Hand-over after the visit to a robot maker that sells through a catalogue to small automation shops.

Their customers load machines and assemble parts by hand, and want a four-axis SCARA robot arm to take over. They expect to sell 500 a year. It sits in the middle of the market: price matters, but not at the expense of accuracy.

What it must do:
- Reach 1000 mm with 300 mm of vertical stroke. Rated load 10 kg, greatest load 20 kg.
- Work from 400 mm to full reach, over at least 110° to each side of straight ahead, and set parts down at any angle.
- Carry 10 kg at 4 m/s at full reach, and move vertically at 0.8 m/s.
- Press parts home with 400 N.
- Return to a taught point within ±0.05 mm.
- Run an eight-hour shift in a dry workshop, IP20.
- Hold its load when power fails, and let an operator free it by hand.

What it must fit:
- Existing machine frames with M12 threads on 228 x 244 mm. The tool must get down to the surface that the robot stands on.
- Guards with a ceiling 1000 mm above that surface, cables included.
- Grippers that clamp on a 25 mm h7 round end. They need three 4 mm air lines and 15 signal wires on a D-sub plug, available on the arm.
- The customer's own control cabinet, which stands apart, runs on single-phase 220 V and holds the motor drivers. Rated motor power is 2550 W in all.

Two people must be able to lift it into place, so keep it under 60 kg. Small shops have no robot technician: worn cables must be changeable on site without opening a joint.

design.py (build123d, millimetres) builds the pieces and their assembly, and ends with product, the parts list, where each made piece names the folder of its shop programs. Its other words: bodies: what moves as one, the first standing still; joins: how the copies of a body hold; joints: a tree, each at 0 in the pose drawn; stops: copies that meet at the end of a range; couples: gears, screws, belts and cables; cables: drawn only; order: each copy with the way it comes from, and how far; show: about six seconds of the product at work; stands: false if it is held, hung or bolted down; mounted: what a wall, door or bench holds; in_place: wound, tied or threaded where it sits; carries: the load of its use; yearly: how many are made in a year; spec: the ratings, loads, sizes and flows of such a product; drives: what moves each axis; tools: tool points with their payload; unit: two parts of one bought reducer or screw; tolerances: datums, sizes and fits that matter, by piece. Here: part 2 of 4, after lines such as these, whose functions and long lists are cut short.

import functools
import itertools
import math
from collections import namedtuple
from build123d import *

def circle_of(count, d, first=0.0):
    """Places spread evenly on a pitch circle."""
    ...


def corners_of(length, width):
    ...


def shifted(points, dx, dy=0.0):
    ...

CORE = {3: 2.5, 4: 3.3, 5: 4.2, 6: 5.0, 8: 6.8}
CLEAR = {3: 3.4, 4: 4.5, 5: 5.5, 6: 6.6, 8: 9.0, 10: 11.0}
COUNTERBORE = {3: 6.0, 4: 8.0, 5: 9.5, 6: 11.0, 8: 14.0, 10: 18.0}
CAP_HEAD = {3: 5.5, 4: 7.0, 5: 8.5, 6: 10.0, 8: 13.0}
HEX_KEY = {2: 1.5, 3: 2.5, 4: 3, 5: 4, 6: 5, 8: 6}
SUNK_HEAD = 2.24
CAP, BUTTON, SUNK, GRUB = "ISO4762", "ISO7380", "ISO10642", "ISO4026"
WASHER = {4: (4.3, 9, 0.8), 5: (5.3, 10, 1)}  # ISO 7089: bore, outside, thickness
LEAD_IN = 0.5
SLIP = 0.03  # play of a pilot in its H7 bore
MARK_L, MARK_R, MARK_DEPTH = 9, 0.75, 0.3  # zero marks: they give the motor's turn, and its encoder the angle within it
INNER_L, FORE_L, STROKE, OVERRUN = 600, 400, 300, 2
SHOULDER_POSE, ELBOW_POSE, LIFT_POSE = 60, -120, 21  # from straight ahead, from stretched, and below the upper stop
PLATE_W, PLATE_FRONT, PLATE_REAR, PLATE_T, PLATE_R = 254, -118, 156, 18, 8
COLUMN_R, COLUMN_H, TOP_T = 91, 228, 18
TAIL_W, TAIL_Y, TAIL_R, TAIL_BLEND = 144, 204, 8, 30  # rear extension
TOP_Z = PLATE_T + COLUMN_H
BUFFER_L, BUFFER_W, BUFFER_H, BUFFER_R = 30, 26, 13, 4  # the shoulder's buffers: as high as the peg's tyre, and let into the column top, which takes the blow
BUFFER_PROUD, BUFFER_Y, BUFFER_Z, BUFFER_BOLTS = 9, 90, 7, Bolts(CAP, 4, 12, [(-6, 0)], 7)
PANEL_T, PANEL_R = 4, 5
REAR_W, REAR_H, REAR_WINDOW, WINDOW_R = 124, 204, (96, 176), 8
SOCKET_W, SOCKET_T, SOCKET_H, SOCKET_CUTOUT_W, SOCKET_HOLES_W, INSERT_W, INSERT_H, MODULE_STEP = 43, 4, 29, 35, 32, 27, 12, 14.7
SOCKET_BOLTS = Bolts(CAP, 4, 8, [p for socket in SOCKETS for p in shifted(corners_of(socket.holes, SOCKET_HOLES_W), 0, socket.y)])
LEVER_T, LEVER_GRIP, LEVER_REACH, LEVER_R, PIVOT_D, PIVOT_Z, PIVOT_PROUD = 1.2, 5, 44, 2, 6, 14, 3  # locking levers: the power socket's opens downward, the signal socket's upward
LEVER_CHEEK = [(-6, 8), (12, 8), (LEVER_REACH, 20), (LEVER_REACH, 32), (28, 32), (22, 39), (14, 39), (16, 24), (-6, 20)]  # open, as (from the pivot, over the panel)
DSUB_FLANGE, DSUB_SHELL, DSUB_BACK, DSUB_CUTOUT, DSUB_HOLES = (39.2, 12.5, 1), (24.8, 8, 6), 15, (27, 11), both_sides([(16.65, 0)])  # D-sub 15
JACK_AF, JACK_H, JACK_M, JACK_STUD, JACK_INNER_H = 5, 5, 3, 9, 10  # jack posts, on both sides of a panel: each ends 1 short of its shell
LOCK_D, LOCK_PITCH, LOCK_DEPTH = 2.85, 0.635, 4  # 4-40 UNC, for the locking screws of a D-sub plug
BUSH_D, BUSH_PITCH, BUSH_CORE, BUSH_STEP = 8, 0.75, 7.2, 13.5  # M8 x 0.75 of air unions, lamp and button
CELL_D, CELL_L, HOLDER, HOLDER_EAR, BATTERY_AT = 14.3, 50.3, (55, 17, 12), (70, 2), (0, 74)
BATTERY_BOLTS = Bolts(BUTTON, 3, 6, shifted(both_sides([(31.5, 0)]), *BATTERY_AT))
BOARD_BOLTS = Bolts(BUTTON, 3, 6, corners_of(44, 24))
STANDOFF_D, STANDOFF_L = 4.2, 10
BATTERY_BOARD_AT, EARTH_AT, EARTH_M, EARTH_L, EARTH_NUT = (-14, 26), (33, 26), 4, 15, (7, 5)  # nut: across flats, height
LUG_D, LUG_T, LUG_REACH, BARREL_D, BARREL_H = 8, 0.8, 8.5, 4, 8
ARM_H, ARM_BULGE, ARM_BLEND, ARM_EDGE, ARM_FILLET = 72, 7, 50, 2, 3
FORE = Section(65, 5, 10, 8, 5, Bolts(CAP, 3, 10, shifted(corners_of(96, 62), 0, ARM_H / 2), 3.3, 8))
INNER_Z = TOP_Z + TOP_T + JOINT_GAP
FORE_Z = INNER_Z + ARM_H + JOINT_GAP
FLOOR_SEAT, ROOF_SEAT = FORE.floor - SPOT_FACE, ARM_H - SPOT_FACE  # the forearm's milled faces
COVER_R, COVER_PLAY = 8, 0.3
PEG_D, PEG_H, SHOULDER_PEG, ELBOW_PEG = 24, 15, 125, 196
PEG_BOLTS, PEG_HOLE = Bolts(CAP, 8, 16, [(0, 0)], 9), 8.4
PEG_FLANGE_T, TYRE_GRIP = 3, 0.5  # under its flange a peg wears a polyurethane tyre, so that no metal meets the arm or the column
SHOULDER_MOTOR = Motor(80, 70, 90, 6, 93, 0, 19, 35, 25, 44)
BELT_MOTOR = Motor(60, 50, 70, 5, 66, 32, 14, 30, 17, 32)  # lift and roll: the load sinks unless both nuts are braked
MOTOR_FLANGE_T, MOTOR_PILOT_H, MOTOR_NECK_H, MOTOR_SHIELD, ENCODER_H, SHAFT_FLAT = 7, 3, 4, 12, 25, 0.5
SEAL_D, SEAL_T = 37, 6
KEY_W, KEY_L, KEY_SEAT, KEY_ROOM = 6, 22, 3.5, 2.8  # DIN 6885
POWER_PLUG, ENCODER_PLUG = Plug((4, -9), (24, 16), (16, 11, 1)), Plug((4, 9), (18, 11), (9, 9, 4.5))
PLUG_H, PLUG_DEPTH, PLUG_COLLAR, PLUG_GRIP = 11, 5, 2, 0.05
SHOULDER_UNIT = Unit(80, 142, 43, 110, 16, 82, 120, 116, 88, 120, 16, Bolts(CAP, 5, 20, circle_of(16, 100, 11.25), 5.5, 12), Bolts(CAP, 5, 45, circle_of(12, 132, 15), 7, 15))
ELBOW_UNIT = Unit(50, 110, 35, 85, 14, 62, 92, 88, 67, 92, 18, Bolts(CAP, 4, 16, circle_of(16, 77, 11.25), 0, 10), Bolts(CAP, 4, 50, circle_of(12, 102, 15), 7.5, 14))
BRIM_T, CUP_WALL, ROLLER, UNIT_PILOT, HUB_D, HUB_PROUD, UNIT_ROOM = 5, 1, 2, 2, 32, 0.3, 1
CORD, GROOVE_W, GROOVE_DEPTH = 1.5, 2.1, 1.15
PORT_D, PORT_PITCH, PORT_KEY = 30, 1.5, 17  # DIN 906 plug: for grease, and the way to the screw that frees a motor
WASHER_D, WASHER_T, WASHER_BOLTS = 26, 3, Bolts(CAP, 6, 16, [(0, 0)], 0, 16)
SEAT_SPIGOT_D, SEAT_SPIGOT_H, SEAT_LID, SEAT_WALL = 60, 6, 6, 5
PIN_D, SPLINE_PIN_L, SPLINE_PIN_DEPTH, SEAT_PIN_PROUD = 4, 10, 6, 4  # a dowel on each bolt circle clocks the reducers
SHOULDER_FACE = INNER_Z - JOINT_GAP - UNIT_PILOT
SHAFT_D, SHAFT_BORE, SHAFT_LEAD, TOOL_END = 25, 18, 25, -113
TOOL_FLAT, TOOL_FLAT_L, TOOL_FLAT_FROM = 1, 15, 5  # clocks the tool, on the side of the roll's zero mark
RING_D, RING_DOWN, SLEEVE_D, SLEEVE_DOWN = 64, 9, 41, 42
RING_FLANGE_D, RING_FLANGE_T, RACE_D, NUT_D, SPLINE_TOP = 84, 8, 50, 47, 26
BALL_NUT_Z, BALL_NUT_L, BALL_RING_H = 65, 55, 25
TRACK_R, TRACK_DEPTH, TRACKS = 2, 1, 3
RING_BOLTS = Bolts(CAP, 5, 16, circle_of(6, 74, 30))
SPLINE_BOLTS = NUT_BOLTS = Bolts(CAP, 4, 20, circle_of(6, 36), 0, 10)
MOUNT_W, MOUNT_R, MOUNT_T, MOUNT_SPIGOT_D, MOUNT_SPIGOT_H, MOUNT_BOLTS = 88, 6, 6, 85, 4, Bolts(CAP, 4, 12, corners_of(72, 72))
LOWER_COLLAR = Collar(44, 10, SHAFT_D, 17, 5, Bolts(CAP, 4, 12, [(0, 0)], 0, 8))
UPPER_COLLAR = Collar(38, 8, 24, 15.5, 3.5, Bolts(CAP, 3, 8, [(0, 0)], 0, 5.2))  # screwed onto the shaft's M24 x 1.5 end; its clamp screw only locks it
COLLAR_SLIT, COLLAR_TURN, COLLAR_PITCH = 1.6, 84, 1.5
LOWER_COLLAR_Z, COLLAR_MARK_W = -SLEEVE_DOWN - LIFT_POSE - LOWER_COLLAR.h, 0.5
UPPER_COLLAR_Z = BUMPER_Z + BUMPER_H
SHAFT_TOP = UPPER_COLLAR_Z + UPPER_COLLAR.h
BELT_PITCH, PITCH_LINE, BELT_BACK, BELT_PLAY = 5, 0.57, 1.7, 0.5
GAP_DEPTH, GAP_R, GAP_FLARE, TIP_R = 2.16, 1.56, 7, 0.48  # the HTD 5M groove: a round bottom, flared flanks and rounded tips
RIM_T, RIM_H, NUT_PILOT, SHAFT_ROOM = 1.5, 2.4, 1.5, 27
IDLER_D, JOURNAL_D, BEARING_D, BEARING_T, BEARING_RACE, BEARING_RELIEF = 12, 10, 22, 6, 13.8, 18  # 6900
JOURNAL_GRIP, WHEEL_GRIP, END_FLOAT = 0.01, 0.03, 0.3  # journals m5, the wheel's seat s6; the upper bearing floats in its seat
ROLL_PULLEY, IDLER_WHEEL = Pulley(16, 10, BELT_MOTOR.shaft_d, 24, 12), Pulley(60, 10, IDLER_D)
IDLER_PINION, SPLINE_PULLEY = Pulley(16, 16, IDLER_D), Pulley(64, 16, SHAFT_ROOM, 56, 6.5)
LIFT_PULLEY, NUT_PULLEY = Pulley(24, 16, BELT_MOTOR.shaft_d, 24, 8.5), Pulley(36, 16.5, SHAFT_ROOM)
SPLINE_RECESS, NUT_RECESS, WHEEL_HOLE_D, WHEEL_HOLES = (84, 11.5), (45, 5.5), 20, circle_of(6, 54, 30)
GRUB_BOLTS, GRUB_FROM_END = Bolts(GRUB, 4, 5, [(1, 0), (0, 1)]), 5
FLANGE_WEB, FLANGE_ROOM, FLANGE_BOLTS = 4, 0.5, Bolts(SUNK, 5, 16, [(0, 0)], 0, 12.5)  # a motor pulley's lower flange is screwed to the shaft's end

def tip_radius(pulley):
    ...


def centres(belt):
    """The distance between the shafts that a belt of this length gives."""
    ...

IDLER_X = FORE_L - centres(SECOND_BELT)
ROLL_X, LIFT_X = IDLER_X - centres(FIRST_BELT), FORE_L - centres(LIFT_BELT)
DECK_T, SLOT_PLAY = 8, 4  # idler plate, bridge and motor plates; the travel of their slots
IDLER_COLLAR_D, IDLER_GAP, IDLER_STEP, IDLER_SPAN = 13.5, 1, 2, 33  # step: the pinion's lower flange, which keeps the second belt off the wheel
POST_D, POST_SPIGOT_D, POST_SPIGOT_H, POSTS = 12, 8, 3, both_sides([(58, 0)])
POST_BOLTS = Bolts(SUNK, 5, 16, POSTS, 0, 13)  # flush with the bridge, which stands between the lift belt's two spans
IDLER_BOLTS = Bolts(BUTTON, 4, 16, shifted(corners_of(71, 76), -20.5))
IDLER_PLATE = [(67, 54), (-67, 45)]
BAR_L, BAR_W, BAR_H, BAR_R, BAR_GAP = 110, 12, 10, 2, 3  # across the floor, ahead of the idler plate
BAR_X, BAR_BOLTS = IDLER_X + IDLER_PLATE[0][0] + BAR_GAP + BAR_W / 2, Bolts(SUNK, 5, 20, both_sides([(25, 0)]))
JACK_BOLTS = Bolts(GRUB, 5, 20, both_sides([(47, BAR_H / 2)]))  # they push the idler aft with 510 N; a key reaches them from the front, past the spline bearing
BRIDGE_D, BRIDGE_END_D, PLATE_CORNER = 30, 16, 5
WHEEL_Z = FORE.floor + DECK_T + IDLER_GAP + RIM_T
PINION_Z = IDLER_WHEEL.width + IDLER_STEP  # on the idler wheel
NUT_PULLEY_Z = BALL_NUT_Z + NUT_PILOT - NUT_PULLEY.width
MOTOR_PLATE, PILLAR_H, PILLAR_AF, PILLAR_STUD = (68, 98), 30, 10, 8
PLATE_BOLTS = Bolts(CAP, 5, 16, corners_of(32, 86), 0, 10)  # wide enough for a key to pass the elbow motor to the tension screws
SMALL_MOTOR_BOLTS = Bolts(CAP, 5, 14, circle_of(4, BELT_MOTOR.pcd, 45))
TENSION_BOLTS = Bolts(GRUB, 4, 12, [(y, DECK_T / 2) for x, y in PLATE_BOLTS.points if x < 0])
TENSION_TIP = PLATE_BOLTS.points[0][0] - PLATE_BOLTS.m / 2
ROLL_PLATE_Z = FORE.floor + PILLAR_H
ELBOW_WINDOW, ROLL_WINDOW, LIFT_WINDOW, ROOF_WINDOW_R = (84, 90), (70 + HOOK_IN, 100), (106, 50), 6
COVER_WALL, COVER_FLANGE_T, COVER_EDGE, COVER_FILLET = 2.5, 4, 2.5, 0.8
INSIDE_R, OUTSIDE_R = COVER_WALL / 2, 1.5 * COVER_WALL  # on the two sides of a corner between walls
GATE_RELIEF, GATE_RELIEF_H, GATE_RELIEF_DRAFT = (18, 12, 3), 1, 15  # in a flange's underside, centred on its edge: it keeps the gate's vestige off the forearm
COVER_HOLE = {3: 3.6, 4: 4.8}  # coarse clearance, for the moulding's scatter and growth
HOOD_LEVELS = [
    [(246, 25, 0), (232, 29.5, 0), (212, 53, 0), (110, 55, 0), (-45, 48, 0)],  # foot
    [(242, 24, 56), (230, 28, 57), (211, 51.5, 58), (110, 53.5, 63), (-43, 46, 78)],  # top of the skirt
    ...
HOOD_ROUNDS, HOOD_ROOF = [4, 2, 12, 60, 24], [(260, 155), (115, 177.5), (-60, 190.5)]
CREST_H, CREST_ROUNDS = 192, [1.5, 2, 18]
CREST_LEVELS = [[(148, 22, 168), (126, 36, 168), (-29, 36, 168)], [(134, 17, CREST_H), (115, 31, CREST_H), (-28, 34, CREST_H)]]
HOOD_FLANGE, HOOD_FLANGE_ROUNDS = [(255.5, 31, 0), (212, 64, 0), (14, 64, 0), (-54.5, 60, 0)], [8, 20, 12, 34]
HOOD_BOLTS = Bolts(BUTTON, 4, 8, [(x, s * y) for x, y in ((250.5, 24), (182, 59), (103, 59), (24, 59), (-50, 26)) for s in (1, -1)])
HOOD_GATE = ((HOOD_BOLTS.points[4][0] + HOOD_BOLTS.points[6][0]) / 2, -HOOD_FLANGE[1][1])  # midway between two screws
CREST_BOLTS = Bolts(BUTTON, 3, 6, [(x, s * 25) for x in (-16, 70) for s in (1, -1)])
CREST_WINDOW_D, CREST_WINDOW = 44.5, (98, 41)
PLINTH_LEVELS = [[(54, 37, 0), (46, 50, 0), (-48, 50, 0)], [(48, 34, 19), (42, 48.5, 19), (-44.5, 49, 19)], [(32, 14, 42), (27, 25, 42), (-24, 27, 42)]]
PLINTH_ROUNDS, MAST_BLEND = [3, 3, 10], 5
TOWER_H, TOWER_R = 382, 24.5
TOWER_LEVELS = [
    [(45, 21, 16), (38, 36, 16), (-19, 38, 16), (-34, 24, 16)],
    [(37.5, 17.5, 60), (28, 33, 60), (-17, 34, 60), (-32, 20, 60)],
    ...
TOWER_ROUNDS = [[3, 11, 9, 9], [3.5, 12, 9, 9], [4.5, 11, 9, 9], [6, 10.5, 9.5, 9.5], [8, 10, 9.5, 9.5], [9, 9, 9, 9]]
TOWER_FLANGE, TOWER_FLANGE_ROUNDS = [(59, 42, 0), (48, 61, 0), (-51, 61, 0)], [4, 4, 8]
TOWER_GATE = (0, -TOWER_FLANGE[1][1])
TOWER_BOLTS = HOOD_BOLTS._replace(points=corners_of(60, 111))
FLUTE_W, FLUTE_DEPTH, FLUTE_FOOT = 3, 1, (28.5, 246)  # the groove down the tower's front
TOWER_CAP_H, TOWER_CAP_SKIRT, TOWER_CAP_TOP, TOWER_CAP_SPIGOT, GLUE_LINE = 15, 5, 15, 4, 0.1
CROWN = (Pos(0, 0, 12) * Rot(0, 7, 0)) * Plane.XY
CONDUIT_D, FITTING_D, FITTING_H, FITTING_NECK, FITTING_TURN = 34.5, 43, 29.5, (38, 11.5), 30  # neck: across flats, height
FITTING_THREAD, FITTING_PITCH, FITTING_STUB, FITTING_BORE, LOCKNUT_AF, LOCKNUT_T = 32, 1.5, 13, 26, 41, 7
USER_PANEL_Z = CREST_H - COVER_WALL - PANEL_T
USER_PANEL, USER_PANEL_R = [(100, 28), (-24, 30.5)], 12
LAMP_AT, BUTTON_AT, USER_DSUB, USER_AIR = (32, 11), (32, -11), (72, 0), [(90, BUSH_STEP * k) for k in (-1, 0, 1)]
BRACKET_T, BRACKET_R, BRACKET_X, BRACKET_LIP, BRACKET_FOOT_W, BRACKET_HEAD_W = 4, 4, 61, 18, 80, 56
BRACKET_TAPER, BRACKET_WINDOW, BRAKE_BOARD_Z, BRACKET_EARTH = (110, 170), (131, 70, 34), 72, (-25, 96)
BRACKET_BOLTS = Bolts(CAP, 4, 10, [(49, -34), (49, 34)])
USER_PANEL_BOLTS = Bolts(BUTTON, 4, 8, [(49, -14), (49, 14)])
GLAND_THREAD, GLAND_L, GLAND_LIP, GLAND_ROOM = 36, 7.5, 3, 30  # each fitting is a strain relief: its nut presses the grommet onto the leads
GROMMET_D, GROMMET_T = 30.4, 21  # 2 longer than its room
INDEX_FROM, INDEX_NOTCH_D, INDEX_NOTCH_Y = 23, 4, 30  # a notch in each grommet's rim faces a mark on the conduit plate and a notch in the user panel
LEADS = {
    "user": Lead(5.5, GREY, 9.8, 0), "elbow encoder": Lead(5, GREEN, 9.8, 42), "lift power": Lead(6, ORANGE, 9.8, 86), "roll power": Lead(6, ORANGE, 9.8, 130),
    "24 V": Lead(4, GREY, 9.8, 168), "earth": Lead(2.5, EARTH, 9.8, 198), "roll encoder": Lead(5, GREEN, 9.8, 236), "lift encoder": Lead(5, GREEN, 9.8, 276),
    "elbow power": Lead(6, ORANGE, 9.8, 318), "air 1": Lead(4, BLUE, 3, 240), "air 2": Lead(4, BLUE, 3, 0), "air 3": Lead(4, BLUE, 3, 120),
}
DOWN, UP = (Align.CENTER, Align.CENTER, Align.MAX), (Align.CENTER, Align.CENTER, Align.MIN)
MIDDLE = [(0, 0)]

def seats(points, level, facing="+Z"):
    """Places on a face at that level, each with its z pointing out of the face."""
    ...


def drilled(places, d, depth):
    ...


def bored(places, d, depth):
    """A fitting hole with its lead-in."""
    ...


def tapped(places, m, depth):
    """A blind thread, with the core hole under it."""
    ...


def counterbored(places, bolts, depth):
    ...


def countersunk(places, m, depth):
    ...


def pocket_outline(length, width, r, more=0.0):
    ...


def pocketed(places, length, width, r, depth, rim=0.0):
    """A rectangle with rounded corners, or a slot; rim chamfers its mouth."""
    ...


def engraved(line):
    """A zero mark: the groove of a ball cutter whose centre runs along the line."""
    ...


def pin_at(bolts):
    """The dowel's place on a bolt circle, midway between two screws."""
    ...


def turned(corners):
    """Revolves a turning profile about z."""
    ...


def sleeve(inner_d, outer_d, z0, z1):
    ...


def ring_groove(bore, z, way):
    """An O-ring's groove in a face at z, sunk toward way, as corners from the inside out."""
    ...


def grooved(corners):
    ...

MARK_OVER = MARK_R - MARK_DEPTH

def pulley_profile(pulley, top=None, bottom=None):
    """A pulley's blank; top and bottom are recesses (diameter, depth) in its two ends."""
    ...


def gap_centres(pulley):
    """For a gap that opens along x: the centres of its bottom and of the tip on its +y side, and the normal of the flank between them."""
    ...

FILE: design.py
def tooth_gaps(pulley, z=0.0):
    bottom, tip, normal = gap_centres(pulley)
    root, flank, land = bottom + normal * GAP_R, tip - normal * TIP_R, tip + tip.normalized() * TIP_R
    with BuildSketch() as gap:
        with BuildLine():
            RadiusArc(bottom - (GAP_R, 0), root, GAP_R)
            Line(root, flank)
            RadiusArc(flank, land, -TIP_R)
            Polyline(land, land + (RIM_H, 0), (land.X + RIM_H, 0))
            mirror(about=Plane.XZ)
        make_face()
    with BuildSketch(Plane.XY.offset(z)) as gaps:
        with PolarLocations(0, pulley.teeth):
            add(gap.sketch)
    extrude(gaps.sketch, pulley.width, dir=(0, 0, 1), mode=Mode.SUBTRACT)


def toothed(pulley, top=None, bottom=None):
    turned(pulley_profile(pulley, top, bottom))
    tooth_gaps(pulley)


def grub_seats(pulley, r):
    """The two set screws of a motor pulley, at that distance from its axis."""
    z = -RIM_T - pulley.hub_h + GRUB_FROM_END
    return [Plane((x * r, y * r, z), z_dir=(x, y, 0)).location for x, y in GRUB_BOLTS.points]


def motor_pulley(pulley):
    with BuildPart() as wheel:
        toothed(pulley)
        drilled(grub_seats(pulley, pulley.hub_d / 2), GRUB_BOLTS.m, pulley.hub_d / 2)
    return wheel.part


def make_roll_motor_pulley():
    return motor_pulley(ROLL_PULLEY)


def make_lift_motor_pulley():
    return motor_pulley(LIFT_PULLEY)


def flange_recess(pulley):
    """The depth that keeps a lower flange off the shaft's end, so that its screw draws the pulley onto the shaft's shoulder."""
    return BELT_MOTOR.shaft_l - MOTOR_NECK_H - pulley.hub_h - RIM_T - pulley.width + FLANGE_ROOM


def flange_profile(pulley):
    """A motor pulley's lower flange; z = 0 lies on the pulley's open end."""
    rim, room, hole, sink = tip_radius(pulley) + RIM_H, (pulley.bore + FLANGE_ROOM) / 2, CLEAR[FLANGE_BOLTS.m] / 2, SUNK_HEAD * FLANGE_BOLTS.m / 2
    floor, back = flange_recess(pulley), flange_recess(pulley) + FLANGE_WEB
    return [(hole, floor), (room, floor), (room, 0), (rim, 0, 0.3), (rim, back, LEAD_IN), (sink, back), (hole, back - sink + hole)]


def pulley_flange(pulley):
    with BuildPart() as flange:
        turned(flange_profile(pulley))
    return flange.part


def make_roll_pulley_flange():
    return pulley_flange(ROLL_PULLEY)


def make_lift_pulley_flange():
    return pulley_flange(LIFT_PULLEY)


PINION_TOP, PINION_RIM = PINION_Z + IDLER_PINION.width, tip_radius(IDLER_PINION) + RIM_H


def idler_wheel_profile():
    pinion = tip_radius(IDLER_PINION)
    return [*pulley_profile(IDLER_WHEEL)[:-1], (PINION_RIM, IDLER_WHEEL.width), (PINION_RIM, PINION_Z, 0.3), (pinion, PINION_Z), (pinion, PINION_TOP, 0.3), (IDLER_D / 2, PINION_TOP, LEAD_IN)]


def make_idler_wheel():
    """Wheel and pinion are one piece, so that no joint carries the roll's torque."""
    with BuildPart() as wheel:
        turned(idler_wheel_profile())
        tooth_gaps(IDLER_WHEEL)
        tooth_gaps(IDLER_PINION, PINION_Z)
        drilled(seats(WHEEL_HOLES, IDLER_WHEEL.width), WHEEL_HOLE_D, IDLER_WHEEL.width + RIM_T)
    return wheel.part


NUT_SEAT = (NUT_D, NUT_PILOT)


def make_spline_pulley():
    with BuildPart() as wheel:
        toothed(SPLINE_PULLEY, SPLINE_RECESS, NUT_SEAT)
        drilled(seats(SPLINE_BOLTS.points, SPLINE_PULLEY.width), CLEAR[SPLINE_BOLTS.m], SPLINE_PULLEY.width + RIM_T + SPLINE_PULLEY.hub_h)
    return wheel.part


def make_nut_pulley():
    with BuildPart() as wheel:
        toothed(NUT_PULLEY, NUT_SEAT, NUT_RECESS)
        drilled(seats(NUT_BOLTS.points, NUT_PULLEY.width), CLEAR[NUT_BOLTS.m], NUT_PULLEY.width + RIM_T)
    return wheel.part


IDLER_RIM_Z = IDLER_GAP + RIM_T + PINION_TOP


def idler_shaft_profile():
    """The wheel is pressed on up to the rim, which is the pinion's upper flange."""
    journal, seat, collar = (JOURNAL_D + JOURNAL_GRIP) / 2, (IDLER_D + WHEEL_GRIP) / 2, IDLER_COLLAR_D / 2
    return [(0, -BEARING_T), (journal, -BEARING_T, LEAD_IN), (journal, 0), (seat, 0, 0.3), (seat, IDLER_RIM_Z), (PINION_RIM, IDLER_RIM_Z, 0.3), (PINION_RIM, IDLER_RIM_Z + RIM_T, 0.3),
            (collar, IDLER_RIM_Z + RIM_T), (collar, IDLER_SPAN), (journal, IDLER_SPAN), (journal, IDLER_SPAN + BEARING_T, LEAD_IN), (0, IDLER_SPAN + BEARING_T)]


def make_idler_shaft():
    with BuildPart() as shaft:
        turned(idler_shaft_profile())
    return shaft.part


def post_profile():
    spigot = (POST_SPIGOT_D - SLIP) / 2
    return [(0, -POST_SPIGOT_H), (spigot, -POST_SPIGOT_H, 0.3), (spigot, 0), (POST_D / 2, 0, 0.3), (POST_D / 2, IDLER_SPAN, 0.3), (spigot, IDLER_SPAN),
            (spigot, IDLER_SPAN + POST_SPIGOT_H, 0.3), (0, IDLER_SPAN + POST_SPIGOT_H)]


def make_idler_post():
    with BuildPart() as post:
        turned(post_profile())
        tapped(seats(MIDDLE, -POST_SPIGOT_H, "-Z") + seats(MIDDLE, IDLER_SPAN + POST_SPIGOT_H), POST_BOLTS.m, POST_BOLTS.thread)
    return post.part


def idler_plate_outline():
    with BuildSketch() as shape:
        Polygon(*IDLER_PLATE, *[(x, -y) for x, y in reversed(IDLER_PLATE)], align=None)
        fillet(shape.vertices(), PLATE_CORNER)
    return shape.sketch


def bridge_outline():
    with BuildSketch() as shape:
        Circle(BRIDGE_D / 2)
        SlotCenterToCenter(2 * POSTS[0][0], BRIDGE_END_D)
        fillet(shape.vertices().filter_by(lambda v: abs(v.X) < BRIDGE_D / 2), BRIDGE_D / 2)
    return shape.sketch


POST_SEAT_DEPTH = POST_SPIGOT_H + 0.3


def bearing_deck(shape, seat_depth):
    """A plate with the seats of one idler bearing and both posts in its upper face."""
    extrude(shape, DECK_T)
    bored(seats(MIDDLE, DECK_T), BEARING_D, seat_depth)
    drilled(seats(MIDDLE, DECK_T), BEARING_RELIEF, DECK_T)
    bored(seats(POSTS, DECK_T), POST_SPIGOT_D, POST_SEAT_DEPTH)
    countersunk(seats(POSTS, 0, "-Z"), POST_BOLTS.m, DECK_T)


def make_idler_plate():
    with BuildPart() as plate:
        bearing_deck(idler_plate_outline(), BEARING_T)
        drilled(seats(IDLER_BOLTS.points, DECK_T), IDLER_BOLTS.m, DECK_T)
    return plate.part


def make_idler_bridge():
    with BuildPart() as bridge:
        bearing_deck(bridge_outline(), BEARING_T + END_FLOAT)
    return bridge.part


def bar_outline():
    with BuildSketch() as shape:
        RectangleRounded(BAR_L, BAR_W, BAR_R)
    return shape.sketch


def make_tension_bar():
    with BuildPart() as bar:
        extrude(bar_outline(), BAR_H)
        drilled(seats(BAR_BOLTS.points, BAR_H), BAR_BOLTS.m, BAR_H)
        drilled(seats(JACK_BOLTS.points, -BAR_W / 2, "-Y"), JACK_BOLTS.m, BAR_W)
    return bar.part


TENSION_DEPTH = MOTOR_PLATE[0] / 2 + TENSION_TIP


def motor_plate_outline():
    with BuildSketch() as shape:
        RectangleRounded(*MOTOR_PLATE, ROOF_WINDOW_R)
    return shape.sketch


def make_motor_plate():
    with BuildPart() as plate:
        extrude(motor_plate_outline(), DECK_T)
        bored(seats(MIDDLE, DECK_T), BELT_MOTOR.pilot, DECK_T)  # pilot of a 60 mm servo flange
        drilled(seats(SMALL_MOTOR_BOLTS.points, DECK_T), SMALL_MOTOR_BOLTS.m, DECK_T)
        slot = CLEAR[PLATE_BOLTS.m]
        pocketed(seats(PLATE_BOLTS.points, DECK_T), slot + SLOT_PLAY, slot, slot / 2, DECK_T)
        drilled(seats(TENSION_BOLTS.points, -MOTOR_PLATE[0] / 2, "-X"), TENSION_BOLTS.m, TENSION_DEPTH)
    return plate.part


def mount_outline():
    with BuildSketch() as shape:
        RectangleRounded(MOUNT_W, MOUNT_W, MOUNT_R)
    return shape.sketch


def make_nut_mount():
    with BuildPart() as mount:
        extrude(mount_outline(), MOUNT_T)
        Cylinder((MOUNT_SPIGOT_D - SLIP) / 2, MOUNT_SPIGOT_H, align=DOWN)
        chamfer(mount.edges().group_by(Axis.Z)[0], LEAD_IN)
        bored(seats(MIDDLE, MOUNT_T), RING_D, MOUNT_T + MOUNT_SPIGOT_H)
        drilled(seats(RING_BOLTS.points, MOUNT_T), RING_BOLTS.m, MOUNT_T + MOUNT_SPIGOT_H)
        drilled(seats(MOUNT_BOLTS.points, MOUNT_T), CLEAR[MOUNT_BOLTS.m], MOUNT_T)
    return mount.part


def collar_profile(collar):
    return [(*corner, LEAD_IN) for corner in sleeve(collar.bore, collar.d, 0, collar.h)]


def clamp_seat(collar, y, aside=0):
    """A place on the axis of a collar's clamp screw, y from the slit."""
    return seats([(collar.reach + aside, collar.h / 2)], y, "-Y")


def stop_collar(collar):
    with BuildPart() as ring:
        turned(collar_profile(collar))
        Box(collar.d, COLLAR_SLIT, collar.h, align=(Align.MIN, Align.CENTER, Align.MIN), mode=Mode.SUBTRACT)
        notch = COUNTERBORE[collar.bolts.m]
        pocketed(clamp_seat(collar, -collar.d / 2, notch / 2), 2 * notch, notch, notch / 2, collar.d / 2 - collar.seat)
        drilled(clamp_seat(collar, -collar.seat), CLEAR[collar.bolts.m], collar.seat)
        tapped(clamp_seat(collar, 0), collar.bolts.m, collar.bolts.thread)
    return ring.part


def make_lower_collar():
    with BuildPart() as ring:
        add(stop_collar(LOWER_COLLAR))
        drilled(clamp_seat(LOWER_COLLAR, 0), CORE[LOWER_COLLAR.bolts.m], LOWER_COLLAR.d / 2)  # the screw's core hole comes out at the rim
    return ring.part


def make_upper_collar():
    return stop_collar(UPPER_COLLAR)


# Hood and tower


def outline(half, rounds, inset=0.0, lift=0.0):
    """A closed outline, symmetric about the XZ plane, through the corners of half; each corner is eased over its round."""
    corners = [Vector(x, y, z + lift) for x, y, z in half] + [Vector(x, -y, z + lift) for x, y, z in reversed(half)]
    ring = lambda points: zip(points[-1:] + points[:-1], points, points[1:] + points[:1])
    inward = lambda a, b: Vector(a.Y - b.Y, b.X - a.X).normalized()
    moved = [b + (inward(a, b) + inward(b, c)) * (inset / (1 + inward(a, b).dot(inward(b, c)))) for a, b, c in ring(corners)]
    arcs = [(b + (a - b) * (r / (p - q).length), b, b + (c - b) * (r / (s - q).length)) for (a, b, c), (p, q, s), r in zip(ring(moved), ring(corners), rounds + rounds[::-1])]
    return Wire([edge for arc, after in zip(arcs, arcs[1:] + arcs[:1]) for edge in (Edge.make_bezier(*arc), Edge.make_line(arc[2], after[0]))])


@functools.cache
def hood_body(inset=0.0):
    """The hood's outer form, or with inset the room inside it."""
    shell = Solid.make_loft([outline(level, HOOD_ROUNDS, inset) for level in HOOD_LEVELS], ruled=True)
    crest = Solid.make_loft([outline(level, CREST_ROUNDS, inset, -inset) for level in CREST_LEVELS], ruled=True)
    edge = COVER_FILLET if inset else COVER_EDGE
    with BuildPart() as body:
        with BuildSketch(Plane.XZ):
            with BuildLine():
                roof = ThreePointArc(*[(x, z - inset) for x, z in HOOD_ROOF])
                Polyline(roof @ 1, (HOOD_ROOF[-1][0], -1), (HOOD_ROOF[0][0], -1), roof @ 0)
            make_face()
        extrude(amount=FORE.top, both=True)
        add(shell, mode=Mode.INTERSECT)
        fillet(body.faces().filter_by(GeomType.CYLINDER).sort_by(Axis.Z)[-1].edges(), edge)
        add(crest.fillet(edge, crest.faces().sort_by(Axis.Z)[-1].edges()))
        fillet(body.edges(Select.NEW), OUTSIDE_R if inset else INSIDE_R)
    return body.part


def gate_relief(gate):
    with BuildPart() as relief:
        extrude(Pos(*gate) * pocket_outline(*GATE_RELIEF), GATE_RELIEF_H, taper=GATE_RELIEF_DRAFT)
    return relief.part


def flanged(body, half, rounds, gate):
    """A cover's outer form on its foot flange, with a fillet where they meet and a relief under the gate."""
    with BuildPart() as cover:
        add(body)
        extrude(Face(outline(half, rounds)), COVER_FLANGE_T, dir=(0, 0, 1))
        ledge = cover.faces().filter_by(Plane.XY).sort_by(Axis.Z)[1]
        fillet(ledge.inner_wires()[0].edges(), INSIDE_R)
        add(gate_relief(gate), mode=Mode.SUBTRACT)
    return cover.part


def hood_outside():
    """The hood before it is hollowed: body, foot flange, screw holes and the window over the user panel."""
    with BuildPart() as hood:
        add(flanged(hood_body(), HOOD_FLANGE, HOOD_FLANGE_ROUNDS, HOOD_GATE))
        drilled(seats(HOOD_BOLTS.points, COVER_FLANGE_T), COVER_HOLE[HOOD_BOLTS.m], COVER_FLANGE_T)
        drilled(seats(CREST_BOLTS.points, CREST_H), COVER_HOLE[CREST_BOLTS.m], COVER_WALL)
        with BuildSketch(Plane.XY.offset(CREST_H)):
            Circle(CREST_WINDOW_D / 2)
            RectangleRounded(*CREST_WINDOW, ARM_FILLET, align=(Align.MIN, Align.CENTER))
        extrude(amount=-COVER_WALL, mode=Mode.SUBTRACT)
    return hood.part


def make_hood():
    with BuildPart() as hood:
        add(hood_outside())
        add(hood_body(COVER_WALL), mode=Mode.SUBTRACT)
    return hood.part


@functools.cache
def tower_body(inset=0.0):
    """The tower's outer form, or with inset the room inside it."""
    plinth = Solid.make_loft([outline(level, PLINTH_ROUNDS, inset, -inset / 2 * bool(level[0][2])) for level in PLINTH_LEVELS], ruled=True)
    mast = Solid.make_loft([outline(level, rounds, inset) for level, rounds in zip(TOWER_LEVELS, TOWER_ROUNDS)])
    with BuildPart() as body:
        add(plinth)
        fillet(body.edges().filter_by(Plane.XY).group_by(Axis.Z)[1], INSIDE_R if inset else OUTSIDE_R)
        add(mast)
        if not inset:
            fillet(body.edges(Select.NEW), MAST_BLEND)
    return body.part


def tower_outside():
    """The tower before it is hollowed: body, foot flange, screw holes and the flute."""
    with BuildPart() as tower:
        add(flanged(tower_body(), TOWER_FLANGE, TOWER_FLANGE_ROUNDS, TOWER_GATE))
        drilled(seats(TOWER_BOLTS.points, COVER_FLANGE_T), COVER_HOLE[TOWER_BOLTS.m], COVER_FLANGE_T)
        for x, z in (FLUTE_FOOT, (TOWER_R, TOWER_H)):
            with BuildSketch(Plane.XY.offset(z)):
                Polygon((x - FLUTE_DEPTH, -FLUTE_W / 4), (x + FLUTE_DEPTH, -FLUTE_W * 3 / 4), (x + FLUTE_DEPTH, FLUTE_W * 3 / 4), (x - FLUTE_DEPTH, FLUTE_W / 4), align=None)
        loft(mode=Mode.SUBTRACT)
    return tower.part


def make_tower():
    with BuildPart() as tower:
        add(tower_outside())
        add(tower_body(COVER_WALL), mode=Mode.SUBTRACT)
    return tower.part


def tower_cap_outside():
    """The cap before it is hollowed: a spigot, a skirt over the seam, and a bevelled crown that falls to the front."""
    spigot = TOWER_R - COVER_WALL - GLUE_LINE
    with BuildPart() as cap:
        turned([(0, -TOWER_CAP_SPIGOT), (spigot - 0.05, -TOWER_CAP_SPIGOT, 0.3), (spigot, 0), (TOWER_R, 0), (TOWER_R - 0.2, TOWER_CAP_SKIRT), (TOWER_CAP_TOP, TOWER_CAP_H), (0, TOWER_CAP_H)])
        split(bisect_by=CROWN, keep=Keep.BOTTOM)
    return cap.part


def tower_cap_room():
    room = TOWER_R - 2 * COVER_WALL + 0.8
    with BuildPart() as hollow:
        turned([(0, -TOWER_CAP_SPIGOT), (room, -TOWER_CAP_SPIGOT), (room - 0.2, TOWER_CAP_SKIRT + 1), (TOWER_CAP_TOP - COVER_WALL, TOWER_CAP_H - 1), (0, TOWER_CAP_H - 1)])
        split(bisect_by=CROWN.offset(-COVER_WALL), keep=Keep.BOTTOM)
        fillet(hollow.edges().filter_by(lambda e: e.geom_type != GeomType.LINE and e.center().Z > TOWER_CAP_SKIRT), COVER_FILLET)
    return hollow.part


def make_tower_cap():
    with BuildPart() as cap:
        add(tower_cap_outside())
        add(tower_cap_room(), mode=Mode.SUBTRACT)
    return cap.part


# Harness bracket and user panel

BRACKET_STANDOFFS = shifted(BOARD_BOLTS.points, 0, BRAKE_BOARD_Z)

def bracket_web(z0, z1):
    """The bracket seen along the arm, as (y, z), from z0 to z1."""
    half = [(BRACKET_FOOT_W / 2, z0), (BRACKET_FOOT_W / 2, BRACKET_TAPER[0]), (BRACKET_HEAD_W / 2, BRACKET_TAPER[1]), (BRACKET_HEAD_W / 2, z1)]
    with BuildSketch() as web:
        Polygon(*half, *[(-y, z) for y, z in reversed(half)], align=None)
        with Locations((0, BRACKET_WINDOW[0])):
            RectangleRounded(BRACKET_WINDOW[2], BRACKET_WINDOW[1], WINDOW_R, mode=Mode.SUBTRACT)
    return web.sketch


def make_harness_bracket():
    with BuildPart() as bracket:
        with BuildSketch(Plane.XZ) as side:
            with Locations((BRACKET_X - BRACKET_LIP, 0)):
                Rectangle(BRACKET_LIP, USER_PANEL_Z, align=Align.MIN)
            fillet(side.vertices().group_by(Axis.X)[-1], BRACKET_R + BRACKET_T)
            with Locations((BRACKET_X - BRACKET_T, BRACKET_T)):
                RectangleRounded(2 * BRACKET_LIP, USER_PANEL_Z - 2 * BRACKET_T, BRACKET_R, align=(Align.MAX, Align.MIN), mode=Mode.SUBTRACT)
        extrude(amount=BRACKET_FOOT_W, both=True)
        extrude(Plane.YZ * bracket_web(0, USER_PANEL_Z), 2 * BRACKET_X, dir=(1, 0, 0), mode=Mode.INTERSECT)
        drilled(seats(BRACKET_BOLTS.points, BRACKET_T), CLEAR[BRACKET_BOLTS.m], BRACKET_T)
        drilled(seats(USER_PANEL_BOLTS.points, USER_PANEL_Z), USER_PANEL_BOLTS.m, BRACKET_T)
        drilled(seats(BRACKET_STANDOFFS, BRACKET_X, "+X"), STANDOFF_D, BRACKET_T)
        drilled(seats([BRACKET_EARTH], BRACKET_X, "+X"), EARTH_M, BRACKET_T)
    return bracket.part


USER_DSUB_HOLES = [(USER_DSUB[0], x) for x, _ in DSUB_HOLES]
USER_TAPS = [(CREST_BOLTS.m, CREST_BOLTS.points + USER_DSUB_HOLES), (BUSH_D, [LAMP_AT, BUTTON_AT, *USER_AIR])]


def user_panel_blank():
    with BuildSketch() as blank:
        Polygon(*USER_PANEL, *[(x, -y) for x, y in reversed(USER_PANEL)], align=None)
        fillet(blank.vertices().group_by(Axis.X)[0], USER_PANEL_R)
        fillet(blank.vertices().group_by(Axis.X)[-1], PANEL_R)
        Circle(FITTING_THREAD / 2 + 0.25, mode=Mode.SUBTRACT)
        with Locations((0, INDEX_NOTCH_Y)):
            Circle(INDEX_NOTCH_D / 2, mode=Mode.SUBTRACT)
        with Locations(USER_DSUB):
            RectangleRounded(*DSUB_CUTOUT[::-1], 2, mode=Mode.SUBTRACT)
        with Locations(*USER_PANEL_BOLTS.points):
            Circle(CLEAR[USER_PANEL_BOLTS.m] / 2, mode=Mode.SUBTRACT)
    return blank.sketch


def make_user_panel():
    with BuildPart() as panel:
        extrude(user_panel_blank(), PANEL_T)
        for d, points in USER_TAPS:
            drilled(seats(points, PANEL_T), d, PANEL_T)
    return panel.part


# Bought parts


def hex_socket(key, top, depth):
    with BuildSketch(Plane.XY.offset(top)) as socket:
        RegularPolygon(key / 2, 6, major_radius=False)
    extrude(socket.sketch, -depth, mode=Mode.SUBTRACT)


@functools.cache
def make_screw(kind, m, length):
    shank, tip = m / 2, min(0.12 * m, 0.6)
    head = {CAP: [(shank, 0), (CAP_HEAD[m] / 2, 0), (CAP_HEAD[m] / 2, m, m / 10), (0, m)],
            BUTTON: [(shank, 0), (0.95 * m, 0), (0.95 * m, 0.08 * m), (0.86 * m, 0.22 * m), (0.64 * m, 0.42 * m), (0.39 * m, 0.55 * m), (0, 0.55 * m)],
            SUNK: [(shank, shank - SUNK_HEAD * shank), (SUNK_HEAD * shank, 0), (0, 0)],
            GRUB: [(shank, 0), (0, 0)]}[kind]
    with BuildPart() as screw:
        turned([(0, -length), (shank, -length, tip), *head])
        hex_socket(HEX_KEY[m] if kind == CAP else 0.5 * m if kind == GRUB else HEX_KEY[m] * 0.8, head[-1][1], 0.5 * m)
    return screw.part


def fitted(bolts, places):
    """Copies of a screw, with their bearing faces at these places."""
    return [place * make_screw(bolts.kind, bolts.m, bolts.length) for place in places]


def bolted(bolts, frame, level, facing="+Z"):
    """The screws of a pattern on a face of that frame, down in their counterbores."""
    return fitted(bolts, [frame * place * Pos(0, 0, -bolts.sink) for place in seats(bolts.points, level, facing)])


def plain(corners):
    with BuildPart() as part:
        turned(corners)
    return part.part


def make_nut(af, bore, height):
    with BuildPart() as nut:
        with BuildSketch():
            RegularPolygon(af / 2, 6, major_radius=False)
            Circle(bore / 2, mode=Mode.SUBTRACT)
        extrude(amount=height)
    return nut.part


def make_o_ring(bore):
    with BuildPart() as ring:
        Torus((bore + CORD) / 2, CORD / 2)
    return ring.part


def make_key(width, length):
    """A round-ended parallel key along z; its seat is at x = 0."""
    with BuildPart() as key:
        with BuildSketch(Plane.YZ):
            SlotOverall(length, width, rotation=90)
        extrude(amount=width)
    return key.part


def make_dowel(d, length):
    return plain([(0, 0), (d / 2, 0, d / 10), (d / 2, length, d / 10), (0, length)])


def make_port_plug():
    length = SEAT_LID + SEAT_SPIGOT_H
    with BuildPart() as plug:
        turned([(0, -length), (PORT_D / 2, -length, 1), (PORT_D / 2, 0, LEAD_IN), (0, 0)])
        hex_socket(PORT_KEY, 0, length / 2)
    return plug.part


def make_lug():
    """A ring terminal with its barrel bent up."""
    with BuildPart() as lug:
        Cylinder(LUG_D / 2, LUG_T, align=UP)
        Box(LUG_REACH, BARREL_D / 2, LUG_T, align=(Align.MIN, Align.CENTER, Align.MIN))
        with Locations((LUG_REACH, 0)):
            Cylinder(BARREL_D / 2, BARREL_H, align=UP)
        drilled(seats(MIDDLE, LUG_T), WASHER[EARTH_M][0], LUG_T)
    return lug.part


def washers(bolts, frame, level, facing="+Z"):
    bore, outside, thickness = WASHER[bolts.m]
    return [frame * place * plain(sleeve(bore, outside, 0, thickness)) for place in seats(bolts.points, level, facing)]


def make_pillar():
    with BuildPart() as pillar:
        add(make_nut(PILLAR_AF, PLATE_BOLTS.m, PILLAR_H))
        Cylinder(PLATE_BOLTS.m / 2, PILLAR_H - PLATE_BOLTS.thread, align=UP)
        Cylinder(PLATE_BOLTS.m / 2, PILLAR_STUD, align=DOWN)
    return pillar.part


def motor_housing(motor, z0, z1):
    """A length of the motor's square housing, relieved at the corners for its screws."""
    with BuildSketch(Plane.XY.offset(z0)) as shape:
        Rectangle(motor.frame, motor.frame)
        across = motor.pcd - CAP_HEAD[motor.m] - 3
        Rectangle(across, across, rotation=45, mode=Mode.INTERSECT)
    extrude(shape.sketch, z1 - z0)


def motor_end(motor):
    return -motor.body - motor.brake - ENCODER_H


def make_motor_case(motor):
    with BuildPart() as case:
        with BuildSketch():
            Rectangle(motor.frame, motor.frame)
            chamfer(vertices(), motor.frame / 16)
        extrude(amount=-MOTOR_FLANGE_T)
        motor_housing(motor, -motor.body, -MOTOR_FLANGE_T)
        turned([(0, 0), ((motor.pilot - SLIP) / 2, 0), ((motor.pilot - SLIP) / 2, MOTOR_PILOT_H, LEAD_IN), (0, MOTOR_PILOT_H)])
        drilled(seats(circle_of(4, motor.pcd, 45), 0), CLEAR[motor.m], MOTOR_FLANGE_T)
        drilled(seats(MIDDLE, MOTOR_PILOT_H), motor.neck_d + 0.1, motor.body + MOTOR_PILOT_H)
        drilled(seats(MIDDLE, -MOTOR_SHIELD), motor.core_d + 1, motor.body - 2 * MOTOR_SHIELD)
        if motor.frame == SHOULDER_MOTOR.frame:
            drilled(seats(MIDDLE, MOTOR_PILOT_H), SEAL_D, SEAL_T)
    return case.part


def make_motor_rotor(motor):
    neck, core, tail, shaft = motor.neck_d / 2, motor.core_d / 2, motor_end(motor) + ENCODER_H - 10, motor.shaft_d / 2 - SLIP / 2
    front, back = -MOTOR_SHIELD - 0.1, MOTOR_SHIELD + 0.1 - motor.body
    with BuildPart() as rotor:
        turned([(0, tail), (neck, tail), (neck, back), (core, back), (core, front), (neck, front), (neck, MOTOR_NECK_H), (shaft, MOTOR_NECK_H), (shaft, motor.shaft_l, LEAD_IN), (0, motor.shaft_l)])
        if motor.frame == SHOULDER_MOTOR.frame:
            drilled(seats(MIDDLE, motor.shaft_l), WASHER_BOLTS.m, WASHER_BOLTS.thread)
            pocketed(seats([(0, motor.shaft_l - 2 - KEY_L / 2)], motor.shaft_d / 2, "+X"), KEY_L, KEY_W, KEY_W / 2, KEY_SEAT)
        else:
            drilled(seats(MIDDLE, motor.shaft_l), FLANGE_BOLTS.m, FLANGE_BOLTS.thread)
            with Locations((0, 0, MOTOR_NECK_H + 1)), PolarLocations(motor.shaft_d / 2 - SHAFT_FLAT, 2, 0, 180):
                Box(2, motor.shaft_d, motor.shaft_l, align=(Align.MIN, Align.CENTER, Align.MIN), mode=Mode.SUBTRACT)
    return rotor.part


def make_motor_brake(motor):
    with BuildPart() as brake:
        motor_housing(motor, -motor.body - motor.brake, -motor.body)
        drilled(seats(MIDDLE, -motor.body), motor.neck_d + 0.1, motor.brake)
    return brake.part


def make_encoder(motor):
    """The encoder's cap, with the sockets for power and signals in its end."""
    end = motor_end(motor)
    with BuildPart() as cap:
        turned([(0, end), (motor.frame / 2 - 5, end, 2), (motor.frame / 2 - 5, end + ENCODER_H), (0, end + ENCODER_H)])
        drilled(seats(MIDDLE, end + ENCODER_H), motor.neck_d + 1, 11)
        for plug in (POWER_PLUG, ENCODER_PLUG):
            mouth = seats([plug.at], end - PLUG_COLLAR, "-Z")[0]
            extrude(mouth * plug_nose(plug, 1.5), -PLUG_COLLAR)
            extrude(mouth * plug_nose(plug), -PLUG_DEPTH, mode=Mode.SUBTRACT)
    return cap.part


def plug_nose(plug, more=0.0):
    length, width, r = plug.nose
    with BuildSketch() as shape:
        RectangleRounded(length + 2 * more, width + 2 * more, r + more) if 2 * r < width else Circle(r + more)
    return shape.sketch


def make_plug(plug):
    """An angled plug; its lead leaves toward -x."""
    with BuildPart() as housing:
        Box(*plug.body, PLUG_H, align=UP)
        chamfer(housing.edges().group_by(Axis.Z)[-1].sort_by(Axis.X)[-1], 4)
        extrude(plug_nose(plug, PLUG_GRIP / 2), -PLUG_DEPTH)
    return housing.part


def raceway(unit, play):
    r, middle = unit.race_d / 2 + play, (unit.spline_t + unit.length - BRIM_T) / 2
    return [(r, middle - ROLLER), (r + ROLLER - 0.5, middle), (r, middle + ROLLER)]


def make_circular_spline(unit):
    cup, pilot = unit.cup_d / 2 + 0.05, unit.cup_d / 2 + 1
    with BuildPart() as ring:
        turned([(cup, UNIT_PILOT + 0.5), (pilot, UNIT_PILOT + 0.5), (pilot, 0), *ring_groove(unit.face_ring, 0, 1), (unit.spline_d / 2, 0, LEAD_IN), (unit.spline_d / 2, unit.spline_t), (cup, unit.spline_t)])
        drilled(seats(unit.inner.points, 0, "-Z"), unit.inner.m, unit.inner.thread)
        drilled(seats(pin_at(unit.inner), 0, "-Z"), PIN_D, SPLINE_PIN_L / 2)
    return ring.part


def make_roller_inner_ring(unit):
    r, top = unit.race_d / 2 - 0.05, unit.length - BRIM_T - 1
    return plain([(unit.cup_d / 2 + 2, unit.spline_t), (r, unit.spline_t), *raceway(unit, -0.05), (r, top), (unit.cup_d / 2 + 2, top)])


def make_roller_outer_ring(unit):
    r, top = unit.race_d / 2, unit.length - BRIM_T
    with BuildPart() as ring:
        turned([(r, unit.spline_t), (unit.d / 2, unit.spline_t, LEAD_IN), (unit.d / 2, top), (r, top), *raceway(unit, 0)[::-1]])
        drilled(seats(unit.outer.points, top), unit.outer.m, unit.outer.thread)
    return ring.part


def make_flexspline(unit):
    cup, brim = unit.cup_d / 2, unit.length - BRIM_T
    with BuildPart() as hat:
        turned([(cup - CUP_WALL, UNIT_PILOT + 1), (cup, UNIT_PILOT + 1), (cup, brim), (unit.d / 2, brim), (unit.d / 2, unit.length, LEAD_IN), *ring_groove(unit.brim_ring, unit.length, -1)[::-1],
                (unit.brim_d / 2, unit.length), (unit.brim_d / 2, brim + CUP_WALL), (cup - CUP_WALL, brim + CUP_WALL)])
        drilled(seats(unit.outer.points, unit.length), CLEAR[unit.outer.m], BRIM_T)
        drilled(seats(pin_at(unit.outer), unit.length), PIN_D, BRIM_T)
    return hat.part


def hub_top(unit):
    return SHOULDER_MOTOR.shaft_l - unit.motor_gap + HUB_PROUD


def make_wave_generator(unit):
    bore, hub, rim, foot = SHOULDER_MOTOR.shaft_d / 2, HUB_D / 2, unit.cup_d / 2 - CUP_WALL - 0.05, MOTOR_NECK_H - unit.motor_gap
    with BuildPart() as cam:
        turned([(bore, foot, LEAD_IN), (hub, foot), (hub, UNIT_PILOT + 1), (rim, UNIT_PILOT + 1), (rim, unit.spline_t - 1), (hub, unit.spline_t - 1), (hub, hub_top(unit)), (bore, hub_top(unit))])
        Box(bore + KEY_ROOM, KEY_W, 2 * unit.length, align=(Align.MIN, Align.CENTER, Align.CENTER), mode=Mode.SUBTRACT)
    return cam.part


def tracks(z0, z1, play):
    """Where the spline's ball tracks lie along the shaft."""
    return [place * Cylinder(TRACK_R - play, z1 - z0, align=UP, mode=Mode.PRIVATE) for place in seats(circle_of(TRACKS, SHAFT_D + 2 * (TRACK_R - TRACK_DEPTH)), z0)]


def make_tool_shaft():
    grooves = tracks(LOWER_COLLAR_Z + LEAD_IN, SHAFT_TOP, 0)  # they run out under the lower collar
    bore, r, end = SHAFT_BORE / 2, (SHAFT_D - SLIP) / 2, UPPER_COLLAR.bore / 2
    with BuildPart() as shaft:
        turned([(bore, TOOL_END, LEAD_IN), (r, TOOL_END, LEAD_IN), (r, UPPER_COLLAR_Z), (end, UPPER_COLLAR_Z), (end, SHAFT_TOP, LEAD_IN), (bore, SHAFT_TOP, LEAD_IN)])  # tool end 25 h7
        add(grooves, mode=Mode.SUBTRACT)
        grooved(sleeve(SHAFT_D - 2 * MARK_DEPTH, SHAFT_D, LOWER_COLLAR_Z - COLLAR_MARK_W, LOWER_COLLAR_Z))
        with Locations((0, TOOL_FLAT - r, TOOL_END + TOOL_FLAT_FROM)):
            Box(SHAFT_D, 2 * TOOL_FLAT, TOOL_FLAT_L, align=(Align.CENTER, Align.MAX, Align.MIN), mode=Mode.SUBTRACT)
    return shaft.part


def nut_race(z0, z1, play):
    r = RACE_D / 2 + play
    return [(r, z0), (r, z0 + 5 - play), (r + 2, z0 + 5 - play), (r + 2, z1 - 5 + play), (r, z1 - 5 + play), (r, z1)]


def support_ring(z0, z1, flange):
    r = (RING_D - SLIP) / 2
    top = [(r, flange + RING_FLANGE_T), (r, z1, LEAD_IN)] if z1 > flange + RING_FLANGE_T else []
    with BuildPart() as ring:
        turned([(r, z0, LEAD_IN), (r, flange), (RING_FLANGE_D / 2, flange), (RING_FLANGE_D / 2, flange + RING_FLANGE_T), *top, *nut_race(z0, z1, 0.05)[::-1]])
        drilled(seats(RING_BOLTS.points, flange + RING_FLANGE_T), CLEAR[RING_BOLTS.m], RING_FLANGE_T)
    return ring.part


SPLINE_RING = (-RING_DOWN, FLOOR_SEAT + RING_FLANGE_T)
BALL_RING = (ARM_H, ARM_H + BALL_RING_H)
ROLL_MARK = [(0, -y, -RING_DOWN - MARK_OVER) for y in (RING_D / 2 + 1, SLEEVE_D / 2 + 1)]  # the roll's zero, across the lower faces of bearing and nut


def make_spline_bearing():
    with BuildPart() as ring:
        add(support_ring(*SPLINE_RING, FLOOR_SEAT))
        engraved(ROLL_MARK)
    return ring.part


def make_spline_nut():
    bore, head, balls = SHAFT_D / 2 + 0.02, (NUT_D - SLIP) / 2, tracks(-SLEEVE_DOWN + LIFT_POSE + 1, SPLINE_TOP - 2, 0.03)
    with BuildPart() as nut:
        turned([(bore, -SLEEVE_DOWN), (SLEEVE_D / 2, -SLEEVE_DOWN, LEAD_IN), (SLEEVE_D / 2, -RING_DOWN), *nut_race(*SPLINE_RING, 0), (head, SPLINE_RING[1]), (head, SPLINE_TOP, 0.3), (bore, SPLINE_TOP)])
        add(balls)
        engraved(ROLL_MARK)
        drilled(seats(SPLINE_BOLTS.points, SPLINE_TOP), SPLINE_BOLTS.m, SPLINE_BOLTS.thread)
    return nut.part


def make_ball_nut():
    bore, head, top = SHAFT_D / 2 + 0.02, (NUT_D - SLIP) / 2, BALL_NUT_Z + BALL_NUT_L
    with BuildPart() as nut:
        turned([(bore, BALL_NUT_Z), (head, BALL_NUT_Z, 0.3), (head, BALL_RING[0]), *nut_race(*BALL_RING, 0), (head, BALL_RING[1]), (head, top, LEAD_IN), (bore, top)])
        drilled(seats(NUT_BOLTS.points, BALL_NUT_Z, "-Z"), NUT_BOLTS.m, NUT_BOLTS.thread)
    return nut.part


def make_belt(belt):
    """The small pulley is at the origin."""
    span, small, large = centres(belt), tip_radius(belt.small), tip_radius(belt.large)
    lean = math.asin((large - small) / span)
    with BuildPart() as band:
        with BuildSketch():
            for out, mode in ((BELT_BACK, Mode.ADD), (0.01, Mode.SUBTRACT)):
                touch = lambda x, r, side: (x - (r + out) * math.sin(lean), side * (r + out) * math.cos(lean))
                with BuildLine():
                    ThreePointArc(touch(0, small, 1), (-small - out, 0), touch(0, small, -1))
                    Line(touch(0, small, -1), touch(span, large, -1))
                    ThreePointArc(touch(span, large, -1), (span + large + out, 0), touch(span, large, 1))
                    Line(touch(span, large, 1), touch(0, small, 1))
                make_face(mode=mode)
        extrude(amount=belt.width)
    return band.part


GLAND_TOP = FITTING_NECK[1] + GLAND_L


def make_conduit_fitting():
    bore, neck, (flats, seat) = FITTING_BORE / 2, FITTING_D / 2, FITTING_NECK
    with BuildPart() as fitting:
        turned([(bore, -FITTING_STUB, 1), (FITTING_THREAD / 2, -FITTING_STUB, 1), (FITTING_THREAD / 2, 0), (neck, 0), (neck, seat), (GLAND_THREAD / 2, seat),
                (GLAND_THREAD / 2, GLAND_TOP - 1, LEAD_IN), (GLAND_ROOM / 2, GLAND_TOP - 1, LEAD_IN), (GLAND_ROOM / 2, 0), (bore, 0)])
        with BuildSketch():
            RegularPolygon(flats / 2, 6, major_radius=False)
        extrude(amount=FITTING_H, both=True, mode=Mode.INTERSECT)
    return fitting.part


def make_gland_nut():
    """Its lip presses the grommet; above the lip the conduit's end swivels."""
    bore, socket, seat = FITTING_BORE / 2, CONDUIT_D / 2 + 0.1, FITTING_NECK[1]
    return plain([(GLAND_THREAD / 2, seat), (FITTING_D / 2, seat, 0.5), (FITTING_D / 2, FITTING_H, 1.5), (socket, FITTING_H), (socket, GLAND_TOP + GLAND_LIP), (bore, GLAND_TOP + GLAND_LIP),
                  (bore, GLAND_TOP), (GLAND_THREAD / 2, GLAND_TOP)])


def lane(lead):
    return circle_of(1, 2 * lead.r, lead.angle)[0]


def make_grommet():
    with BuildPart() as grommet:
        Cylinder(GROMMET_D / 2, GROMMET_T, align=UP)
        for lead in LEADS.values():
            drilled(seats([lane(lead)], GROMMET_T), lead.d, GROMMET_T)
        drilled(seats([(0, GROMMET_D / 2)], GROMMET_T), 2 * MARK_R, GLAND_LIP)
    return grommet.part


def locking_lever(socket):
    """Two cheeks that hook over the plug's pins, and a grip between them along the housing's +y side."""
    span = socket.body + 2 * COVER_PLAY
    with BuildPart() as lever:
        with BuildSketch(Plane.YZ):
            Polygon(*LEVER_CHEEK, align=None)
            fillet(vertices(), LEVER_R)
        extrude(amount=span / 2 + LEVER_T, both=True)
        with Locations((0, LEVER_REACH - LEVER_GRIP)):
            Box(span, 2 * LEVER_REACH, 2 * SOCKET_H, align=(Align.CENTER, Align.MAX, Align.MIN), mode=Mode.SUBTRACT)
    return lever.part


def make_panel_socket(socket):
    lever = locking_lever(socket)
    with BuildPart() as housing:
        for length, height, r in ((socket.flange, SOCKET_T, 4), (socket.body, SOCKET_H, 5)):
            with BuildSketch():
                RectangleRounded(length, SOCKET_W, r)
            extrude(amount=height)
        with Locations((0, 0, PIVOT_Z)):
            Cylinder(PIVOT_D / 2, socket.body + 2 * PIVOT_PROUD, rotation=(0, 90, 0))
        add(lever)
        Box(socket.insert, INSERT_W, INSERT_H, align=DOWN)
        pocketed(seats(MIDDLE, SOCKET_H), socket.cutout, SOCKET_CUTOUT_W, 3, 8)
        for k, (columns, rows, d) in enumerate(socket.modules):
            with Locations((MODULE_STEP * (k - (len(socket.modules) - 1) / 2), 0, SOCKET_H - 8)), GridLocations(d + 1.5, INSERT_W / rows, columns, rows):
                Cylinder(d / 2, 6, align=DOWN, mode=Mode.SUBTRACT)
        drilled(seats(corners_of(socket.holes, SOCKET_HOLES_W), SOCKET_T), CLEAR[SOCKET_BOLTS.m], SOCKET_T)
    return housing.part


def make_dsub():
    length, width, height = DSUB_SHELL
    with BuildPart() as plug:
        Box(*DSUB_FLANGE, align=UP)
        with BuildSketch():
            Trapezoid(length, width, 80)
            fillet(vertices(), 2)
        extrude(amount=DSUB_FLANGE[2] + height)
        Box(length, width + 1, DSUB_BACK, align=DOWN)
        drilled(seats(DSUB_HOLES, DSUB_FLANGE[2]), 3.1, DSUB_FLANGE[2])
    return plug.part


def make_jack_post():
    with BuildPart() as post:
        add(make_nut(JACK_AF, LOCK_D, JACK_H))
        Cylinder(LOCK_D / 2, JACK_H - LOCK_DEPTH, align=UP)
        turned([(0, -JACK_STUD), (JACK_M / 2, -JACK_STUD, 0.3), (JACK_M / 2, 0), (0, 0)])
    return post.part


def make_inner_jack_post():
    """It locks the outer post's stud from behind the panel, and takes the screw of the harness's plug."""
    with BuildPart() as post:
        add(make_nut(JACK_AF, LOCK_D, JACK_INNER_H))
        drilled(seats(MIDDLE, 0, "-Z"), JACK_M, JACK_INNER_H / 2)
    return post.part


def panel_bush(head, below, bore=0.0):
    """A part that screws into an M8 x 0.75 hole: head is its profile over the panel."""
    return plain([(bore / 2, -below), (BUSH_D / 2, -below, LEAD_IN), (BUSH_D / 2, 0), *head, (bore / 2, head[-1][1])])


def make_air_union():
    with BuildPart() as union:
        add(panel_bush([(4, 4), (4.5, 4), (4.5, 5.5)], 12, 4.1))
        add(make_nut(10, BUSH_D, 3))
    return union.part


def make_battery_holder():
    with BuildPart() as holder:
        Box(*HOLDER, align=UP)
        Box(HOLDER_EAR[0], HOLDER[1] / 2, HOLDER_EAR[1], align=UP)
        with Locations((0, 0, HOLDER_EAR[1] + CELL_D / 2)):
            Cylinder(CELL_D / 2, CELL_L, rotation=(0, 90, 0), mode=Mode.SUBTRACT)
        drilled(seats(shifted(BATTERY_BOLTS.points, 0, -BATTERY_AT[1]), HOLDER_EAR[1]), CLEAR[BATTERY_BOLTS.m], HOLDER_EAR[1])
    return holder.part


def make_buffer():
    with BuildPart() as block:
        with BuildSketch():
            RectangleRounded(BUFFER_L, BUFFER_W, BUFFER_R)
        extrude(amount=BUFFER_H)
        counterbored(seats(BUFFER_BOLTS.points, BUFFER_H), BUFFER_BOLTS, BUFFER_H)
    return block.part


def make_peg_tyre():
    return plain([(*corner, LEAD_IN) for corner in sleeve(CAP_HEAD[PEG_BOLTS.m] - TYRE_GRIP, PEG_D, PEG_FLANGE_T, PEG_H)])


# Frames of the links and of what they carry

FLIP = Rot(180, 0, 0)
BASE = Pos(0, 0, 0)
TOP = Pos(0, 0, TOP_Z)
REAR = Plane((0, TAIL_Y, PLATE_T + COLUMN_H / 2), x_dir=(-1, 0, 0), z_dir=(0, 1, 0)).location
ARM1 = Pos(0, 0, INNER_Z) * Rot(0, 0, SHOULDER_POSE - 90)
ARM2 = ARM1 * Pos(INNER_L, 0, FORE_Z - INNER_Z) * Rot(0, 0, ELBOW_POSE)
ROOF, TOOL = ARM2 * Pos(0, 0, ARM_H), ARM2 * Pos(FORE_L, 0, 0)
TOWER, MOUNT = TOOL * Pos(0, 0, ARM_H), TOOL * Pos(0, 0, ROOF_SEAT + MOUNT_T)
SHOULDER, ELBOW = Pos(0, 0, SHOULDER_FACE), ARM2 * Pos(0, 0, UNIT_PILOT) * FLIP
SHOULDER_OUT, ELBOW_OUT = SHOULDER * Rot(0, 0, SHOULDER_POSE - 90), ELBOW * Rot(0, 0, ELBOW_POSE)
MOTOR1 = SHOULDER * Pos(0, 0, -SHOULDER_UNIT.motor_gap) * Rot(0, 0, -90)
MOTOR2 = ELBOW * Pos(0, 0, -ELBOW_UNIT.motor_gap) * Rot(0, 0, 180)
LIFT_PLATE, ROLL_PLATE = ARM2 * Pos(LIFT_X, 0, ARM_H), ARM2 * Pos(ROLL_X, 0, ROLL_PLATE_Z)
MOTOR3, MOTOR4 = LIFT_PLATE * Pos(0, 0, DECK_T) * FLIP, ROLL_PLATE * Pos(0, 0, DECK_T) * FLIP
PULLEY3, PULLEY4 = ARM2 * Pos(LIFT_X, 0, NUT_PULLEY_Z + LIFT_PULLEY.width) * FLIP, ARM2 * Pos(ROLL_X, 0, WHEEL_Z + ROLL_PULLEY.width) * FLIP
MOTOR_PULLEYS = [(PULLEY3, LIFT_PULLEY), (PULLEY4, ROLL_PULLEY)]
BAR = ARM2 * Pos(BAR_X, 0, FORE.floor) * Rot(0, 0, 90)
IDLER = ARM2 * Pos(IDLER_X, 0, 0)
IDLER_FOOT = IDLER * Pos(0, 0, FORE.floor + DECK_T)
SPLINE_PULLEY_Z = SPLINE_TOP - NUT_PILOT + SPLINE_PULLEY.hub_h + RIM_T
